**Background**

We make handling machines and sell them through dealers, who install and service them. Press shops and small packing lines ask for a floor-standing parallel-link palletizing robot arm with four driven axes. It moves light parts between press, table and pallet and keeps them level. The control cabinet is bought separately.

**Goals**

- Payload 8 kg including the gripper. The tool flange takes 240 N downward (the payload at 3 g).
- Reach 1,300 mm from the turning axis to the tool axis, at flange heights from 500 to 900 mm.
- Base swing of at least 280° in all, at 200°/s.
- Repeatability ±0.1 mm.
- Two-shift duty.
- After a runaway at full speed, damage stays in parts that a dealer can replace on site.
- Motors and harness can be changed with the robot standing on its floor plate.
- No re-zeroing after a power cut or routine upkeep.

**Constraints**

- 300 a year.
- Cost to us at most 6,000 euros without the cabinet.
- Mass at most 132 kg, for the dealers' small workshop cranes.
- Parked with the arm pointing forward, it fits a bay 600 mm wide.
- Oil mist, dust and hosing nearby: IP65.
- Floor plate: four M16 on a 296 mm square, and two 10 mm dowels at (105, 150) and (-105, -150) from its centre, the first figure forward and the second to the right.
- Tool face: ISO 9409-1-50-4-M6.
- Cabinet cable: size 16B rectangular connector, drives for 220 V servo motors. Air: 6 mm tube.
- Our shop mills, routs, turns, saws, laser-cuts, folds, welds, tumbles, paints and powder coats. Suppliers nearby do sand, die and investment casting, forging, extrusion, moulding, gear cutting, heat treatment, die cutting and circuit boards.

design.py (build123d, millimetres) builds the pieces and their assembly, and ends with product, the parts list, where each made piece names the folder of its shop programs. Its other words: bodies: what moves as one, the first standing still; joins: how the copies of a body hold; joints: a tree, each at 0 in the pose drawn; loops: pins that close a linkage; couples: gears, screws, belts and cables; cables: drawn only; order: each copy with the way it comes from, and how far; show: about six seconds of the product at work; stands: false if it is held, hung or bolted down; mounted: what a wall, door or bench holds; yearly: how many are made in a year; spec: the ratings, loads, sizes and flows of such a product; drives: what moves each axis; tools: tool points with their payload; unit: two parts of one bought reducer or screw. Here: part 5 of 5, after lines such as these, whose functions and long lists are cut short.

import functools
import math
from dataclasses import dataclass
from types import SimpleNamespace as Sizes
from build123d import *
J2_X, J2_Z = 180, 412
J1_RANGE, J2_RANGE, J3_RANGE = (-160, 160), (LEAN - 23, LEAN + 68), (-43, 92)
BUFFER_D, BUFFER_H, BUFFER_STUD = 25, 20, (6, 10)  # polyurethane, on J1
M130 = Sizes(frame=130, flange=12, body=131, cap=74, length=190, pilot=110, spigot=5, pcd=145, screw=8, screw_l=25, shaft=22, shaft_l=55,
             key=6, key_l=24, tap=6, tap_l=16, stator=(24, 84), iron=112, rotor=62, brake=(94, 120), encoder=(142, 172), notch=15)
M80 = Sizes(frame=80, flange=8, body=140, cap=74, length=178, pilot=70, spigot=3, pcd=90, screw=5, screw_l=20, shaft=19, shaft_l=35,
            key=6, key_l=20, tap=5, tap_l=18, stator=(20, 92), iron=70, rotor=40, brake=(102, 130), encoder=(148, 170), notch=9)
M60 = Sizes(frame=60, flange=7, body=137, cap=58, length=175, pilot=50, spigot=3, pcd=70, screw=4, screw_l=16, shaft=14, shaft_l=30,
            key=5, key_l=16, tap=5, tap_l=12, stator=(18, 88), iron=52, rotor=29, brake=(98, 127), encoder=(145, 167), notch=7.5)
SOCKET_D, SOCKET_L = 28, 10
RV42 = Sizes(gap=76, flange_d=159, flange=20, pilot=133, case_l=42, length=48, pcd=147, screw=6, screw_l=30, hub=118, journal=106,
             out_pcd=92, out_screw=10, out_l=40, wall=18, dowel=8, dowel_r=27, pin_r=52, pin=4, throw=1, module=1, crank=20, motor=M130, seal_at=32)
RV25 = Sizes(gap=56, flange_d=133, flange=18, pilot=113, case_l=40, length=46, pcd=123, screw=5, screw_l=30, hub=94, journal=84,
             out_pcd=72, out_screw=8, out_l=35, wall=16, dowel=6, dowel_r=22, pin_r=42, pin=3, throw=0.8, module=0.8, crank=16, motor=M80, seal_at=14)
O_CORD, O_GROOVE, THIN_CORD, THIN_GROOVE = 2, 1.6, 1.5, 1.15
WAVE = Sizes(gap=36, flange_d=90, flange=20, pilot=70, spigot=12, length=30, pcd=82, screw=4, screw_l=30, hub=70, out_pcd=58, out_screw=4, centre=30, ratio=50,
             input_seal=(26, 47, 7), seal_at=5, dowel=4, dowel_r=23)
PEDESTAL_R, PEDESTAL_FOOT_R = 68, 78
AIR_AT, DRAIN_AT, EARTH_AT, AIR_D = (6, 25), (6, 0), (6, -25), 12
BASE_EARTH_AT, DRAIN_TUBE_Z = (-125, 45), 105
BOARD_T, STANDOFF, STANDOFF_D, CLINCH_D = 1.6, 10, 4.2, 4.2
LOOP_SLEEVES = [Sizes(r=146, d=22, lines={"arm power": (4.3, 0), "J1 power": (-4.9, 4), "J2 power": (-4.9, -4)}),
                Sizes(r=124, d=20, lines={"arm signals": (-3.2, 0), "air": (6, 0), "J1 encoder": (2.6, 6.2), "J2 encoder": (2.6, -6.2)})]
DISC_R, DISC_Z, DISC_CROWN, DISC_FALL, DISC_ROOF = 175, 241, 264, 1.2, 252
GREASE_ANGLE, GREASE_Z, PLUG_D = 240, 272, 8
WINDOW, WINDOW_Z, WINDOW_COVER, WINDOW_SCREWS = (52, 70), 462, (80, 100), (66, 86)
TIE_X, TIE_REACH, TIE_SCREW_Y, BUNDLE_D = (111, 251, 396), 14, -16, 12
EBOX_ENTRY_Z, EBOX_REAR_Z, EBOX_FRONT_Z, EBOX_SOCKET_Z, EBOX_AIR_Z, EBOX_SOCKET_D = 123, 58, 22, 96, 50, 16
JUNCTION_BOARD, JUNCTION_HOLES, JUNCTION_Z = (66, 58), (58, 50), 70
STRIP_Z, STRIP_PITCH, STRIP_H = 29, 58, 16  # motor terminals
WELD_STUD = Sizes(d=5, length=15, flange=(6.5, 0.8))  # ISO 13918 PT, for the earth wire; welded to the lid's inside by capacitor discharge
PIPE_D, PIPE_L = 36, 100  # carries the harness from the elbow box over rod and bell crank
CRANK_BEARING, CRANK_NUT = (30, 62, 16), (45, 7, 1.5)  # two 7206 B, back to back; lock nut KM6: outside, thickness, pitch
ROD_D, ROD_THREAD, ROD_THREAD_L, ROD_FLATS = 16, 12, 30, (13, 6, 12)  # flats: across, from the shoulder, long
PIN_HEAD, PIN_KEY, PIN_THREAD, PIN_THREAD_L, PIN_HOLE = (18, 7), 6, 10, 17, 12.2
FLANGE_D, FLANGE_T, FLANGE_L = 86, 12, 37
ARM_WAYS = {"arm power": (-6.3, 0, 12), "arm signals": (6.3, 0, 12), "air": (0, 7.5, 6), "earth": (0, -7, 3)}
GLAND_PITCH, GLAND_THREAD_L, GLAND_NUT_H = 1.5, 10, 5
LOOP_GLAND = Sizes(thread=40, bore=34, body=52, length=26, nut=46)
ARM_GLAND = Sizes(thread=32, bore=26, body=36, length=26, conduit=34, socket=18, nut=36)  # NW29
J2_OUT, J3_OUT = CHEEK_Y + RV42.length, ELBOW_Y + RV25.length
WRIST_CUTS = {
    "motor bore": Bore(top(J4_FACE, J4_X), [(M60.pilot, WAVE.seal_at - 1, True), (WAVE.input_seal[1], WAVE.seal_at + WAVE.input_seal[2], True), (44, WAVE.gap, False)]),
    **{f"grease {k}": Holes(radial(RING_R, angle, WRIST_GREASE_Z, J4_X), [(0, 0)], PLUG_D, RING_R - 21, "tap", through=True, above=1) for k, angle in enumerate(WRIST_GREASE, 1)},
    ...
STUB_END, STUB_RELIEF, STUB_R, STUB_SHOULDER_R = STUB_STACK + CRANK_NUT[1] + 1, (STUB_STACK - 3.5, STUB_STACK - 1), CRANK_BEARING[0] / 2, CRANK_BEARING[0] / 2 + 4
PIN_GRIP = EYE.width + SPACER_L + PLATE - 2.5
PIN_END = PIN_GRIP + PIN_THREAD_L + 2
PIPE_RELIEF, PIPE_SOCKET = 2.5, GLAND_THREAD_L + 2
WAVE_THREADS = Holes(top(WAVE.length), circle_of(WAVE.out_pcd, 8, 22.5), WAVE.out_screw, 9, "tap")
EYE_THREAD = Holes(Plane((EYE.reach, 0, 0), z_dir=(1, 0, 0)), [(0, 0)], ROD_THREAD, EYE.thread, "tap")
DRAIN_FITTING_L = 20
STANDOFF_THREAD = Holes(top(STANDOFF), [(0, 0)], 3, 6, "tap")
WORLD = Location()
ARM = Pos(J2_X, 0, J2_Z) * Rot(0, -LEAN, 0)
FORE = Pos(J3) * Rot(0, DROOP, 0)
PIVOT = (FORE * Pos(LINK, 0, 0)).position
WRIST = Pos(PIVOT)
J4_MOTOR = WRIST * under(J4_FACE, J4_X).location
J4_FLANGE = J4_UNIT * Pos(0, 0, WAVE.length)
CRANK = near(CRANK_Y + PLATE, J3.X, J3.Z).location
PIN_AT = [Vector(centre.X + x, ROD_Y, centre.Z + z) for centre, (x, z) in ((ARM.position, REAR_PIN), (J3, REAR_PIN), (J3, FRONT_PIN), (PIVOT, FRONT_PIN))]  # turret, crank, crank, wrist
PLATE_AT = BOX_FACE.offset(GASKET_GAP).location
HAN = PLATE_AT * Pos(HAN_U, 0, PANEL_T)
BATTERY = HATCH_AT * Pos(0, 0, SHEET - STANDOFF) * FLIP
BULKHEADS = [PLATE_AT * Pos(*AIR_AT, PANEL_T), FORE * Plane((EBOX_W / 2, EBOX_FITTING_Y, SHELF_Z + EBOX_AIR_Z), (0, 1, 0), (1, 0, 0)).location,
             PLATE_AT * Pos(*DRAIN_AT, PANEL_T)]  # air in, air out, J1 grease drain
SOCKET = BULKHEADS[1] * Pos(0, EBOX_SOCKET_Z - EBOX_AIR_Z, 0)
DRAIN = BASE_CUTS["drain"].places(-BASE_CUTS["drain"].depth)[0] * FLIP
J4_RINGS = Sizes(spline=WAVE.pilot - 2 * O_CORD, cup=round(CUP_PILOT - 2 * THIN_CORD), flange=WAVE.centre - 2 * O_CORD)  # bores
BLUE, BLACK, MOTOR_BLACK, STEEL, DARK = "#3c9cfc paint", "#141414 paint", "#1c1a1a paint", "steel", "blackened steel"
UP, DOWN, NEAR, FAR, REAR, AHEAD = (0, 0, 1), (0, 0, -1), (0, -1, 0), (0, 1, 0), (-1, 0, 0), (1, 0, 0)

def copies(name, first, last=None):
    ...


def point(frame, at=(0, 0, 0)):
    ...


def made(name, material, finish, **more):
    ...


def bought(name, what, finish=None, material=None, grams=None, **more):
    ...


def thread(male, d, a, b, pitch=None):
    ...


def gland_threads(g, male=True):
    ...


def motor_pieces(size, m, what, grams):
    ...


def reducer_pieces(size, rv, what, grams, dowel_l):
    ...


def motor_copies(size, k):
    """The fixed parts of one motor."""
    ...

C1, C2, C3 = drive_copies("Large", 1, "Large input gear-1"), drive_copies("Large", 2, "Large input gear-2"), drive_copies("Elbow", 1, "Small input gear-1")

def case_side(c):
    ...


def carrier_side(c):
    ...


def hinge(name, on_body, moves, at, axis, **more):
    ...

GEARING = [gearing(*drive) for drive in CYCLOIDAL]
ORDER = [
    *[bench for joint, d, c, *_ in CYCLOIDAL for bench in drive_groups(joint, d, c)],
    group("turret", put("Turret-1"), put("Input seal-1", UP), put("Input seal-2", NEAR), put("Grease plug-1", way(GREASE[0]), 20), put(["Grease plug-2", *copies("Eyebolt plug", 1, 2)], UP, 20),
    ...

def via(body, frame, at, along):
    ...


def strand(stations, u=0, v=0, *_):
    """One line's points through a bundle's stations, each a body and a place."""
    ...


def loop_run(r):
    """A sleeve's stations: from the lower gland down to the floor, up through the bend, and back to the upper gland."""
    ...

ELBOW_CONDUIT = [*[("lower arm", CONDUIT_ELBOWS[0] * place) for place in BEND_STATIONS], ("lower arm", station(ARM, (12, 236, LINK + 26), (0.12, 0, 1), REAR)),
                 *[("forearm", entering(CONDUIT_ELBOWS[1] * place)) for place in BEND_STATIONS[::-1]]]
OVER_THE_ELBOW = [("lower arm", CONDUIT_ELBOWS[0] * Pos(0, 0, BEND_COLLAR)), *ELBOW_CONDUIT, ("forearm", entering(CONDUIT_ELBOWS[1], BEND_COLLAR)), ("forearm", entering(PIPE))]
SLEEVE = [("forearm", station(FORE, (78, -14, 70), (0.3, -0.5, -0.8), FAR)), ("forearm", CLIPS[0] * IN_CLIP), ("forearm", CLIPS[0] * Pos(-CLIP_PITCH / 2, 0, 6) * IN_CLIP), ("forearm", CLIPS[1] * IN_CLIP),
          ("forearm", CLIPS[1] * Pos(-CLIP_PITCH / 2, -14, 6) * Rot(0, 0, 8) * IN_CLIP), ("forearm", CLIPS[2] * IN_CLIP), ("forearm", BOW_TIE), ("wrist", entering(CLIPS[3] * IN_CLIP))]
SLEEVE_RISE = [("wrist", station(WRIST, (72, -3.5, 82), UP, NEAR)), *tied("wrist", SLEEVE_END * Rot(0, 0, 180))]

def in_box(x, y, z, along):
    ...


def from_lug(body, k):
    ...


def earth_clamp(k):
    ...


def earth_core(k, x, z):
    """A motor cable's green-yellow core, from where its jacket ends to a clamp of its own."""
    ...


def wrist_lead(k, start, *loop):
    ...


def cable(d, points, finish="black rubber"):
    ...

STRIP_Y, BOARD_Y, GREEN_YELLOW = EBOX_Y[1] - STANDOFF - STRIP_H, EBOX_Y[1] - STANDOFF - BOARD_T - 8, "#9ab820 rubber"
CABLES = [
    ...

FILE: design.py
    cable(6, wrist_lead(0, in_box(18, STRIP_Y, STRIP_Z - 5, (0.5, -1, 0)), via("wrist", WRIST, (43, 2, 95), (-0.05, 0, 1)))),
    cable(5, wrist_lead(1, in_box(20, BOARD_Y, JUNCTION_Z - 10, (0, -1, -0.5)), *strand(SLEEVE_RISE), via("wrist", WRIST, (55, -9, 156), (0, 0.2, 1)))),
    cable(5, [in_box(0, BOARD_Y, JUNCTION_Z + 18, NEAR), via("forearm", SOCKET, (0, 0, -16), UP)]),
    cable(4, [via("base", BATTERY, (22, 0, BOARD_T + 7), UP), via("base", WORLD, (-200, 70, 96), FAR), via("base", WORLD, (-222, 92, 56), (-0.3, -0.3, -1)), via("base", WORLD, (-228, 20, 34), NEAR),
              via("base", WORLD, (-226, -32, 54), UP), via("base", HAN, (-12, -14, -14), UP)], "red rubber"),
    cable(3, [from_lug("base", 1), via("base", PLATE_AT, (34, -27, -16), DOWN), via("base", PLATE_AT, (48, -32, -30), (1, -0.3, 0)), via("base", HAN, (10, -36, -14), UP)], GREEN_YELLOW),
    cable(3, [from_lug("forearm", 2), in_box(-44, 30, 66, (0, -0.6, -1)), in_box(-42, 10, 40, (0.2, -0.8, -1)), in_box(-29, 0, 20, (1, 0, -1)), earth_clamp(0)], GREEN_YELLOW),
    cable(3, [from_lug("forearm", 3), in_box(-24, -22, 110, DOWN), in_box(14, -24, 70, DOWN), in_box(-3, -16, 32, DOWN), earth_clamp(3)], GREEN_YELLOW),
    cable(3, [from_lug("base", 4), via("base", WORLD, (-190, 76, 28), REAR), via("base", WORLD, (-210, 0, 27), NEAR), via("base", WORLD, (-205, -94, 60), UP), via("base", HAN, (6, 34, -14), UP)], GREEN_YELLOW),
    cable(3, [from_lug("lower arm", 5), via("lower arm", ARM, (-30, 84, 466), (0, 0.4, -1)), via("lower arm", ARM, (0, 110, WINDOW_Z - 7), FAR), *strand(OVER_THE_ELBOW, *ARM_WAYS["earth"]),
              in_box(-16, -8, 90, DOWN), in_box(-9, -6, 32, DOWN), earth_clamp(2)], GREEN_YELLOW),
    *[earth_core(k, x, STRIP_Z + z) for k, x, z in ((1, -17, 4), (4, 5, 3), (5, 10, 3), (7, 20, 0))],
    cable(6, [via("base", DRAIN, (0, 0, DRAIN_FITTING_L), UP), *[via("base", WORLD, (-r, 0, DRAIN_TUBE_Z), REAR) for r in (PEDESTAL_R - 10, PEDESTAL_FOOT_R, 140)], via("base", WORLD, (-180, -34, 72), DOWN),
              via("base", WORLD, (-172, 4, 38), FAR), via("base", WORLD, (-176, 36, 68), UP), via("base", BULKHEADS[2], (0, 0, -18), UP)], "white plastic"),
    *[cable(s.d, strand(loop_run(s.r)), "black plastic") for s in LOOP_SLEEVES],
    cable(ARM_GLAND.conduit, strand(ELBOW_CONDUIT), "black plastic"),

    cable(BUNDLE_D, strand(SLEEVE + SLEEVE_RISE)),
]

WAVE_UNIT, HAN_UNIT = "strain wave reducer unit, size 20, 50:1, 33 N m, with crossed roller bearing", "heavy-duty connector 16B, bulkhead housing with flange gasket and two levers, modular insert, 50 contacts, 500 V 16 A"
PIVOT_PAIR, CRANK_PAIR = "tapered roller bearing 30202, 15x35x11.75", "angular contact ball bearing 7206 B-2RS, 30x62x16, matched"
PLUG_THREADS = [thread(False, SOCKET_D, (0, 0, 0), (0, 0, SOCKET_L), 1.5)]
RIGHT_END, LEFT_END = "rod end SI12T/K, right-hand M12", "rod end SIL12T/K, left-hand M12"

product = {
    "name": "Four-axis parallel-link handling robot, 8 kg",
    "yearly": 300,
    "pieces": {
        # The foundry heat-treats the A356 castings to T6 before they are machined, for which the shop has no step
        **made("Base", "cast iron", BLACK), **made("Turret", "aluminium A356", BLUE), **made("Lower arm", "aluminium A356", BLUE), **made("Forearm", "aluminium A356", BLUE),
        **made("Wrist housing", "aluminium A356", BLUE, threads=WRIST_CUTS["pin thread"].threads()),
        **made("Large input gear", "case-hardening steel 16MnCr5", STEEL), **made("Small input gear", "case-hardening steel 16MnCr5", STEEL),
        **made("Crank stub", "steel C45", DARK, threads=[thread(True, 2 * STUB_R, (0, 0, STUB_RELIEF[1]), (0, 0, STUB_END), CRANK_NUT[2])]),
        **made("Crank hub", "steel C45", DARK), **made("Crank cap", "aluminium 6061-T6", "black anodised aluminium"),
        **made("Bell crank", "structural steel S355", BLACK), **made("Rod anchor", "structural steel S355", BLACK), **made("Tie rod", "steel C45", BLACK),
        **made("Rod pin", "alloy steel 42CrMo4", DARK, threads=[thread(True, PIN_THREAD, (0, 0, PIN_GRIP + 2.5), (0, 0, PIN_END))]), **made("Rod spacer", "steel C45", DARK),
        **made("Wrist pin", "alloy steel 42CrMo4", DARK), **made("Inner spacer", "steel C45", STEEL), **made("Outer spacer", "steel C45", DARK), **made("Pivot cap", "aluminium 6061-T6", BLUE),
        **made("Wrist cup", "aluminium 6061-T6", BLUE), **made("Tool flange", "steel C45", DARK),
        **made("Connector plate", "mild steel S235", BLACK), **made("Plate gasket", "rubber NBR", "black rubber"), **made("Cable hood", "steel DC01", BLACK),
        **made("Hub cover", "steel DC01", BLUE), **made("Window cover", "steel DC01", BLUE), **made("Elbow box", "steel DC01", BLACK), **made("Box lid", "steel DC01", BLACK),
        **made("Hub gasket", "rubber NBR", "black rubber"), **made("Window gasket", "rubber NBR", "black rubber"), **made("Box post", "aluminium 6061-T6", "aluminium"),
        **made("Battery board", "FR4", "green"), **made("Junction board", "FR4", "green"),
        **made("Stop post", "mild steel S235", BLACK), **made("Stop pin", "mild steel S235", DARK), **made("Shoulder stop", "mild steel S235", DARK),
        **made("Large load ring", "wear steel 450 HB", DARK), **made("Elbow load ring", "wear steel 450 HB", DARK),
        **made("Cable pipe", "aluminium 6061-T6", "black anodised aluminium", threads=[thread(True, ARM_GLAND.thread, (0, 0, -PIPE_RELIEF), (0, 0, -GLAND_THREAD_L), GLAND_PITCH),
                                                                                      thread(False, ARM_GLAND.thread, (0, 0, PIPE_L), (0, 0, PIPE_L - PIPE_SOCKET), GLAND_PITCH)]),
        **made("Loop bracket", "mild steel S235", BLACK), **made("Loop shelf", "steel DC01", BLACK), **made("Lead bracket", "mild steel S235", BLACK),
        **made("Battery hatch", "steel DC01", BLACK), **made("Hatch gasket", "rubber NBR", "black rubber"),
        **made("Hood gasket", "foam", "black rubber"), **made("Lid gasket", "foam", "black rubber"),
        **motor_pieces("Large", M130, "AC servo motor, 130 frame, 220 V 1.5 kW, 6 N m, with 24 V 12 N m brake, thermal protector (thermistor) and absolute encoder", (2500, 3100, 1800, 1300, 100, 50)),
        **motor_pieces("Elbow", M80, "AC servo motor, 80 frame, 220 V 750 W, 2.4 N m, with 24 V 3.2 N m brake, thermal protector (thermistor) and absolute encoder", (800, 1100, 800, 450, 70, 40)),
        **motor_pieces("Wrist", M60, "AC servo motor, 60 frame, 220 V 400 W, 1.27 N m, with 24 V 1.3 N m brake, thermal protector (thermistor) and absolute encoder", (400, 580, 380, 230, 60, 25)),
        **reducer_pieces("Large", RV42, "cycloidal reducer, 42N class, 81:1, 412 N m", (2450, 2130, 200, 225, 435), 20),
        **reducer_pieces("Elbow", RV25, "cycloidal reducer, 25N class, 81:1, 245 N m", (1570, 1250, 130, 130, 230), 16),
        **bought("Circular spline", WAVE_UNIT, STEEL, STEEL, 480), **bought("Flexspline", WAVE_UNIT, STEEL, STEEL, 400, threads=WAVE_THREADS.threads()), **bought("Wave generator", WAVE_UNIT, STEEL, STEEL, 100),
        **bought("Motor plug", "elbow plug MS3108 18-12, 6 poles, 500 V 13 A, 22 A peak", "#2c3020 paint", "aluminium", 110, threads=PLUG_THREADS),
        **bought("Encoder plug", "elbow plug MS3108 18-1, 10 poles", "#2c3020 paint", "aluminium", 110, threads=PLUG_THREADS),
        **bought("Input seal", "shaft seal DIN 3760 35x50x8", "black rubber", "rubber NBR", 15), **bought("Output seal", "shaft seal DIN 3760 70x85x8", "black rubber", "rubber NBR", 30),
        **bought("Wrist input seal", "shaft seal DIN 3760 26x47x7", "black rubber", "rubber NBR", 13), **bought("Flange washer", "bonded seal washer M4", "zinc steel", STEEL, 0.2),
        **bought("Spline ring", f"ORING {J4_RINGS.spline}x{O_CORD}"), **bought("Cup ring", f"ORING {J4_RINGS.cup}x{THIN_CORD}"), **bought("Flange ring", f"ORING {J4_RINGS.flange}x{O_CORD}"),
        **bought("Flange dowel", f"ISO2338 {WAVE.dowel}x10"),
        **bought("Dust seal", "lip seal profile 4.2x6.7, spliced to a ring of 334", "black rubber", "rubber NBR", 25),
        **bought("Grease plug", "sealing plug M8, hexagon socket", "zinc steel", STEEL, 3, threads=[thread(True, PLUG_D, (0, 0, 0), (0, 0, -8))]),
        **bought("Drain fitting", "push-in fitting M8 for 6 mm tube", "brass", "brass", 12, threads=[thread(True, PLUG_D, (0, 0, 0), (0, 0, -8))]), **bought("Blanking plug", "push-in blanking plug 6 mm", "black plastic", "PA6", 0.7),
        **bought("Buffer", "polyurethane buffer 25x20, M6 stud", "black rubber", "TPU", 17, threads=[thread(True, BUFFER_STUD[0], (0, 0, 0), (0, 0, -BUFFER_STUD[1]))]),
        **bought("Stop sleeve", "polyurethane sleeve 26x19.4x25", "black rubber", "TPU", 7), **bought("Shoulder stop sleeve", "polyurethane sleeve 36x27.4x35", "black rubber", "TPU", 18),
        **bought("Keeper washer", "washer ISO 7093 6.4x18x1.6", "zinc steel", STEEL, 3), **bought("Keeper screw", "ISO4762 M6x12", DARK),
        **bought("Stop post screw", "ISO4026 M8x20", DARK), **bought("Stop pin screw", "ISO4026 M6x10", DARK), **bought("Eyebolt plug", "ISO4026 M12x12", BLUE),
        **bought("Pivot inner ring", PIVOT_PAIR, STEEL, STEEL, 35), **bought("Pivot outer ring", PIVOT_PAIR, STEEL, STEEL, 20), **bought("Nilos ring", "Nilos ring 30202 AV", "zinc steel", STEEL, 2),
        **bought("Crank inner ring", CRANK_PAIR, STEEL, STEEL, 80), **bought("Crank outer ring", CRANK_PAIR, STEEL, STEEL, 120),
        **bought("Circlip", "circlip DIN 472 35x1.5", DARK, "spring steel", 4, flexible=True),
        **bought("Stub nut", "lock nut KM6, M30x1.5", DARK, STEEL, 43, threads=[thread(False, 2 * STUB_R, (0, 0, 0), (0, 0, CRANK_NUT[1]), CRANK_NUT[2])]),
        **bought("Right rod end", RIGHT_END, "#b9b29a steel", STEEL, 85, threads=EYE_THREAD.threads()), **bought("Right rod ball", RIGHT_END, STEEL, STEEL, 25),
        **bought("Left rod end", LEFT_END, "#b9b29a steel", STEEL, 85, threads=EYE_THREAD.threads()), **bought("Left rod ball", LEFT_END, STEEL, STEEL, 25),
        **bought("Right lock nut", "ISO4035 M12", DARK), **bought("Left lock nut", "thin nut M12, left-hand", DARK, STEEL, 8, threads=[thread(False, ROD_THREAD, (0, 0, 0), (0, 0, 6))]),
        **bought("Pin nut", "ISO7040 M10"), **bought("Anchor dowel", "ISO2338 10x30"), **bought("Anchor screw", "ISO4762 M10x35", DARK),
        **bought("Generator screw", "ISO4762 M5x12", DARK), **bought("Strain wave screw", "ISO4762 M4x30", DARK), **bought("Cup screw", "ISO4762 M4x20", BLUE), **bought("Pin screw", "ISO4762 M4x12", DARK), **bought("Connector screw", "ISO4762 M4x8", "zinc steel"),
        **bought("Pivot screw", "ISO10642 M5x25", BLUE), **bought("Stub screw", "ISO10642 M6x20", DARK), **bought("Crank screw", "ISO4762 M5x40", DARK),
        **bought("Plate screw", "ISO7380 M5x14", DARK), **bought("Bracket screw", "ISO7380 M5x14", DARK), **bought("Foot screw", "ISO7380 M5x10", "zinc steel"), **bought("Cover screw", "ISO7380 M5x12", "zinc steel"),
        **bought("Board screw", "ISO7380 M3x6", "zinc steel"), **bought("Lid screw", "ISO7380 M3x10", "zinc steel"), **bought("Clip screw", "ISO7380 M4x8", "zinc steel"), **bought("Post screw", "ISO4762 M5x40", "zinc steel"),
        **bought("Shelf screw", "ISO7380 M5x8", "zinc steel"), **bought("Hatch screw", "ISO7380 M4x8", DARK), **bought("Lead bracket screw", "ISO7380 M4x10", DARK),
        **bought("Earth washer", "toothed lock washer DIN 6798 A 5.3", "zinc steel", STEEL, 0.3),
        **bought("Clamp screw", "ISO4762 M5x55", DARK), **bought("Standoff", f"blind self-clinching standoff M3x{STANDOFF}", "zinc steel", STEEL, 0.8, threads=STANDOFF_THREAD.threads()), **bought("Clinch nut", "CLINCH M3"),
        **bought("Earth stud", "STUD M5x16"), **bought("Earth nut", "ISO4032 M5"), **bought("Earth screw", "ISO4762 M5x10", "zinc steel"), **bought("Earth lug", "ring terminal M5, 2.5 mm2", "tin", "copper", 2),
        **bought("Weld stud", "weld stud ISO 13918 PT M5x15", STEEL, STEEL, 2.4, threads=[thread(True, WELD_STUD.d, (0, 0, WELD_STUD.flange[1]), (0, 0, WELD_STUD.length))]),
        **bought("Connector", HAN_UNIT, "#55534f paint", "aluminium", 330), **bought("Connector lever", HAN_UNIT, "zinc steel", STEEL, 35),
        **bought("Bulkhead union", "push-in bulkhead union for 6 mm tube, M12x1", "brass", "brass", 35, threads=[thread(True, AIR_D, (0, 0, 0), (0, 0, -18), 1)]), **bought("Bulkhead nut", "ISO4035 M12x1"),
        **bought("Tool socket", "circular panel socket M16 with sealing ring, IP67, 8 poles, 125 V 5 A", "nickel", "zinc", 25, threads=[thread(True, EBOX_SOCKET_D, (0, 0, 0), (0, 0, -16), 1)]),
        **bought("Socket nut", "panel nut M16x1", "nickel", "brass", 4, threads=[thread(False, EBOX_SOCKET_D, (0, 0, 0), (0, 0, 3), 1)]),
        **bought("Terminal strip", "spring terminal strip, 12 ways, 400 V 16 A", "grey plastic", "PA6", 25),
        **bought("Earth block", "PE terminal block, eight spring clamps for 0.5 to 4 mm2 on one bar", "#9ab820 plastic", "PA6", 14),
        **bought("Harness grommet", "split oval grommet 46x18, three ways", "black rubber", "rubber NBR", 5), **bought("Motor grommet", "split oval grommet 56x44, four ways", "black rubber", "rubber NBR", 13),
        **bought("Lead grommet", "split oval grommet 20x12, two ways", "black rubber", "rubber NBR", 2), **bought("Cable clip", "P-clip 12 mm", "black plastic", "PA6", 1),
        **bought("Harness clamp", "stacking cable clamp, three ways", "black plastic", "PA6", 22),
        **bought("Loop gland", "split cable gland M40x1.5 with clamping insert, seven ways", "black plastic", "PA6", 49, threads=gland_threads(LOOP_GLAND)),
        **bought("Hub gland", "split cable gland M32x1.5 with clamping insert, three ways", "black plastic", "PA6", 22, threads=gland_threads(ARM_GLAND)),
        **bought("Conduit elbow", "cable gland M32x1.5 for conduit NW29, 45 degree elbow, with clamping insert, four ways", "black plastic", "PA6", 29, threads=gland_threads(ARM_GLAND)),
        **bought("Loop gland nut", "split gland nut M40x1.5", "black plastic", "PA6", 4, threads=gland_threads(LOOP_GLAND, False)),
        **bought("Gland nut", "gland nut M32x1.5", "nickel", "brass", 13, threads=gland_threads(ARM_GLAND, False)),
        **{key: piece for name in ("Shoulder cable tie", "Cable tie", "Power lead tie", "Encoder lead tie") for key, piece in bought(name, "cable tie 3 mm", "#b8b4a4 plastic", "PA6", 0.2).items()},
    },
    "bodies": {
        "base": ["Base-1", *carrier_side(C1)],
        "turret": ["Turret-1", *case_side(C1), *case_side(C2), *copies("Motor plug", 1, 2), *copies("Encoder plug", 1, 2), *copies("Input seal", 1, 2), *copies("Grease plug", 1, 2), *copies("Eyebolt plug", 1, 2),
                   "Cable hood-1", *copies("Foot screw", 1, 4), "Loop bracket-2", "Loop gland-2", "Loop gland nut-2", *copies("Bracket screw", 3, 4),
                   "Shoulder stop-1", "Shoulder stop sleeve-1", "Keeper washer-1", "Keeper screw-1",
                   "Hood gasket-1", "Harness grommet-1", "Motor grommet-1", "Rod anchor-1", *copies("Anchor screw", 1, 4), *copies("Anchor dowel", 1, 2), "Harness clamp-1", *copies("Clamp screw", 1, 2),
                   "Rod pin-1", "Rod spacer-1", "Pin nut-1", "Right rod ball-1", *copies("Shoulder cable tie", 1, 4), "Power lead tie-1", "Encoder lead tie-1"],
        "lower arm": ["Lower arm-1", *carrier_side(C2), *carrier_side(C3), "Large load ring-1", "Elbow load ring-1", "Grease plug-3", "Hub gasket-1", "Window gasket-1", "Hub cover-1", "Window cover-1",
                      *copies("Cover screw", 1, 10), "Hub gland-1", "Conduit elbow-1", *copies("Gland nut", 1, 2), "Earth washer-5", "Earth lug-5", "Earth screw-2",
                      "Crank stub-1", *copies("Stub screw", 1, 6), *copies("Crank inner ring", 1, 2), "Stub nut-1"],
        "forearm": ["Forearm-1", *case_side(C3), "Input seal-3", *copies("Grease plug", 4, 5), "Elbow box-1", "Box lid-1", "Lid gasket-1", *copies("Foot screw", 5, 6), *copies("Box post", 1, 2), *copies("Post screw", 1, 2),
                    *copies("Clinch nut", 1, 2), *copies("Standoff", 5, 12), "Stop pin-1", *copies("Stop sleeve", 1, 2), "Stop pin screw-1",
                    "Earth stud-2", "Weld stud-1", *[f"Earth {part}-{k}" for part in ("washer", "lug", "nut") for k in (2, 3)], "Junction board-1", "Terminal strip-1", "Earth block-1", *copies("Board screw", 5, 12), *copies("Lid screw", 1, 4),
                    "Bulkhead union-2", "Bulkhead nut-2", "Tool socket-1", "Socket nut-1", "Cable pipe-1", "Conduit elbow-2", "Gland nut-3", *copies("Lead grommet", 1, 2), *copies("Cable tie", 1, 3),
                    *copies("Cable clip", 1, 3), *copies("Clip screw", 1, 3), "Wrist pin-1", *copies("Pin screw", 1, 3), *copies("Pivot inner ring", 1, 2), *copies("Nilos ring", 1, 2), "Inner spacer-1", "Pivot cap-1", "Pivot screw-1"],
        "bell crank": ["Bell crank-1", "Crank hub-1", "Crank cap-1", *copies("Crank screw", 1, 6), *copies("Crank outer ring", 1, 2), *copies("Rod pin", 2, 3), *copies("Rod spacer", 2, 3), *copies("Pin nut", 2, 3),
                       "Left rod ball-1", "Right rod ball-2"],
        **{name: [f"{piece}-{k}" for piece in ("Tie rod", "Right rod end", "Left rod end", "Right lock nut", "Left lock nut")] for k, name in enumerate(("rear rod", "upper rod"), 1)},
        "wrist": ["Wrist housing-1", *motor_copies("Wrist", 1), *copies("Wrist motor screw", 1, 4), "Circular spline-1", *copies("Strain wave screw", 1, 8), "Wrist cup-1", "Output seal-1", *copies("Cup screw", 1, 8),
                  *copies("Pivot outer ring", 1, 2), *copies("Outer spacer", 1, 2), "Circlip-1", "Rod pin-4", "Rod spacer-4", "Left rod ball-2", "Wrist input seal-1", "Spline ring-1", "Cup ring-1",
                  *copies("Grease plug", 6, 7), "Lead bracket-1", *copies("Lead bracket screw", 1, 2), "Cable clip-4", "Clip screw-4", "Cable tie-4"],
        "flange": ["Tool flange-1", "Flexspline-1", *copies("Strain wave screw", 9, 16), *copies("Flange washer", 1, 8), "Flange ring-1", "Flange dowel-1"],
        "J4 rotor": ["Wrist rotor-1", "Wrist key-1", "Wave generator-1", "Generator screw-1"],
        **{name: parts for drive in GEARING for name, parts in drive.bodies.items()},
    },
    # Every screw without a locking nut, but for the earth screws, and the wrist's rod pin, goes in with thread locker, which also seals the open threads; that isn't listed as a join
    # The elbow box's floor, its pipe and the unions are bedded in sealant, which isn't listed either
    # The crank's bearing rings, dowels and clinched parts are drawn at the nominal size, without the interference of their tolerance or knurl; the blanking plug is gripped by a collet
    "joins": [
        ["Blanking plug-1", "Bulkhead union-3", "press"],
        *[[seal, seat, "press"] for seal, seat in (("Input seal-1", "Turret-1"), ("Input seal-2", "Turret-1"), ("Input seal-3", "Forearm-1"), ("Output seal-1", "Wrist cup-1"), ("Dust seal-1", "Base-1"))],
        ["Wrist input seal-1", "Wrist housing-1", "press"], ["Flange dowel-1", "Flexspline-1", "press"], *[[part, "Stop pin-1", "press"] for part in copies("Stop sleeve", 1, 2)],
        ["Shoulder stop sleeve-1", "Shoulder stop-1", "press"],
        *[[c.dowel, c.carrier, "press"] for c in (C1, C2, C3)], *[[pin, "Turret-1", "press"] for pin in copies("Anchor dowel", 1, 2)],
        *[[ring, "Crank hub-1", "press"] for ring in copies("Crank outer ring", 1, 2)], *[[ring, "Wrist housing-1", "press"] for ring in copies("Pivot outer ring", 1, 2)], ["Circlip-1", "Wrist housing-1", "snap"],
        ["Earth stud-1", "Connector plate-1", "press"], ["Weld stud-1", "Box lid-1", "weld"], *[[part, "Battery hatch-1", "press"] for part in copies("Standoff", 1, 4)],
        *[[part, "Elbow box-1", "press"] for part in [*copies("Standoff", 5, 12), *copies("Clinch nut", 1, 2), "Earth stud-2"]],
    ],
    # The controller also limits J2 and J3 together, so that the forearm stays between 30 degrees up and 85 down; "after" only gives a pose from which a joint's whole range is free
    # Buffered stops lie up to 3 degrees beyond these limits: the turret's nose meets the post, the lower arm's hub the pin in the leg,
    # and the forearm's pin the lower arm or, 30.5 degrees up, the bell crank.
    "joints": [
        hinge("J1", "base", "turret", (0, 0, DISC_Z), UP, range=list(J1_RANGE)),
        hinge("J2", "turret", "lower arm", (J2_X, J2_OUT, J2_Z), FAR, range=list(J2_RANGE), after={"J3": 18}),
        hinge("J3", "lower arm", "forearm", point(FORE, (0, J3_OUT, 0)), NEAR, range=list(J3_RANGE), after={"J2": 60}),
        hinge("J4", "wrist", "flange", point(J4_FLANGE), UP, range=[-180, 180]),
        hinge("bell crank", "lower arm", "bell crank", point(CRANK), FAR),
        hinge("wrist pivot", "forearm", "wrist", PIVOT, FAR),
        hinge("rear rod", "turret", "rear rod", PIN_AT[0], FAR),
        hinge("upper rod", "bell crank", "upper rod", PIN_AT[2], FAR),
        hinge("J4 rotor", "wrist", "J4 rotor", point(J4_MOTOR), UP),
        *[joint for drive in GEARING for joint in drive.joints],
    ],
    "loops": [{"between": ["rear rod", "bell crank"], "at": list(PIN_AT[1]), "axis": FAR}, {"between": ["upper rod", "wrist"], "at": list(PIN_AT[3]), "axis": FAR}],
    "couples": [{"follows": "J4 rotor", "drive": "J4", "ratio": -WAVE.ratio, "between": ["Wave generator-1", "Flexspline-1"], "unit": True}, *[couple for drive in GEARING for couple in drive.couples]],
    # Motor torque x ratio x 0.8, and no more than the reducer bears; 3000 rpm at J1 and J2, 3700 at J3, 3450 at J4.
    "drives": [
        {"joint": "J1", "by": ["Large stator-1", "Large rotor-1"], "rated": 388, "peak": 1029, "speed": 220, "brake": True},
        {"joint": "J2", "by": ["Large stator-2", "Large rotor-2"], "rated": 388, "peak": 1029, "speed": 222, "brake": True},
        {"joint": "J3", "by": ["Elbow stator-1", "Elbow rotor-1"], "rated": 155, "peak": 466, "speed": 273, "brake": True},
        {"joint": "J4", "by": ["Wrist stator-1", "Wrist rotor-1"], "rated": 33, "peak": 73, "speed": 412, "brake": True},
    ],
    "tools": [{"on": "Tool flange-1", "at": point(J4_FLANGE, (0, 0, FLANGE_L)), "payload_kg": 8}],
    "cables": CABLES,
    "order": ORDER,
    "show": [
        {"move": {"J1": -45, "J2": 50, "J3": 12, "J4": 45}, "seconds": 1.2},
        {"move": {"J2": 64, "J3": 14}, "seconds": 0.6},
        {"move": {"J2": 30, "J3": 20}, "seconds": 0.8},
        {"move": {"J1": 120, "J4": -150}, "seconds": 1.5},
        {"move": {"J2": 70, "J3": 58}, "seconds": 0.9},
        {"move": {"J1": 0, "J2": 0, "J3": 0, "J4": 0}, "seconds": 1.5},
    ],
    "stands": False,
    "mounted": ["Base-1"],
    "spec": {"grams": 132000, "size": [None, 448.5, 1226], "mates": [["Tool flange-1", "PCD 50"]], "loads": [{"on": "Tool flange-1", "newtons": 240, "way": DOWN}]},  # the payload at 3 g
}
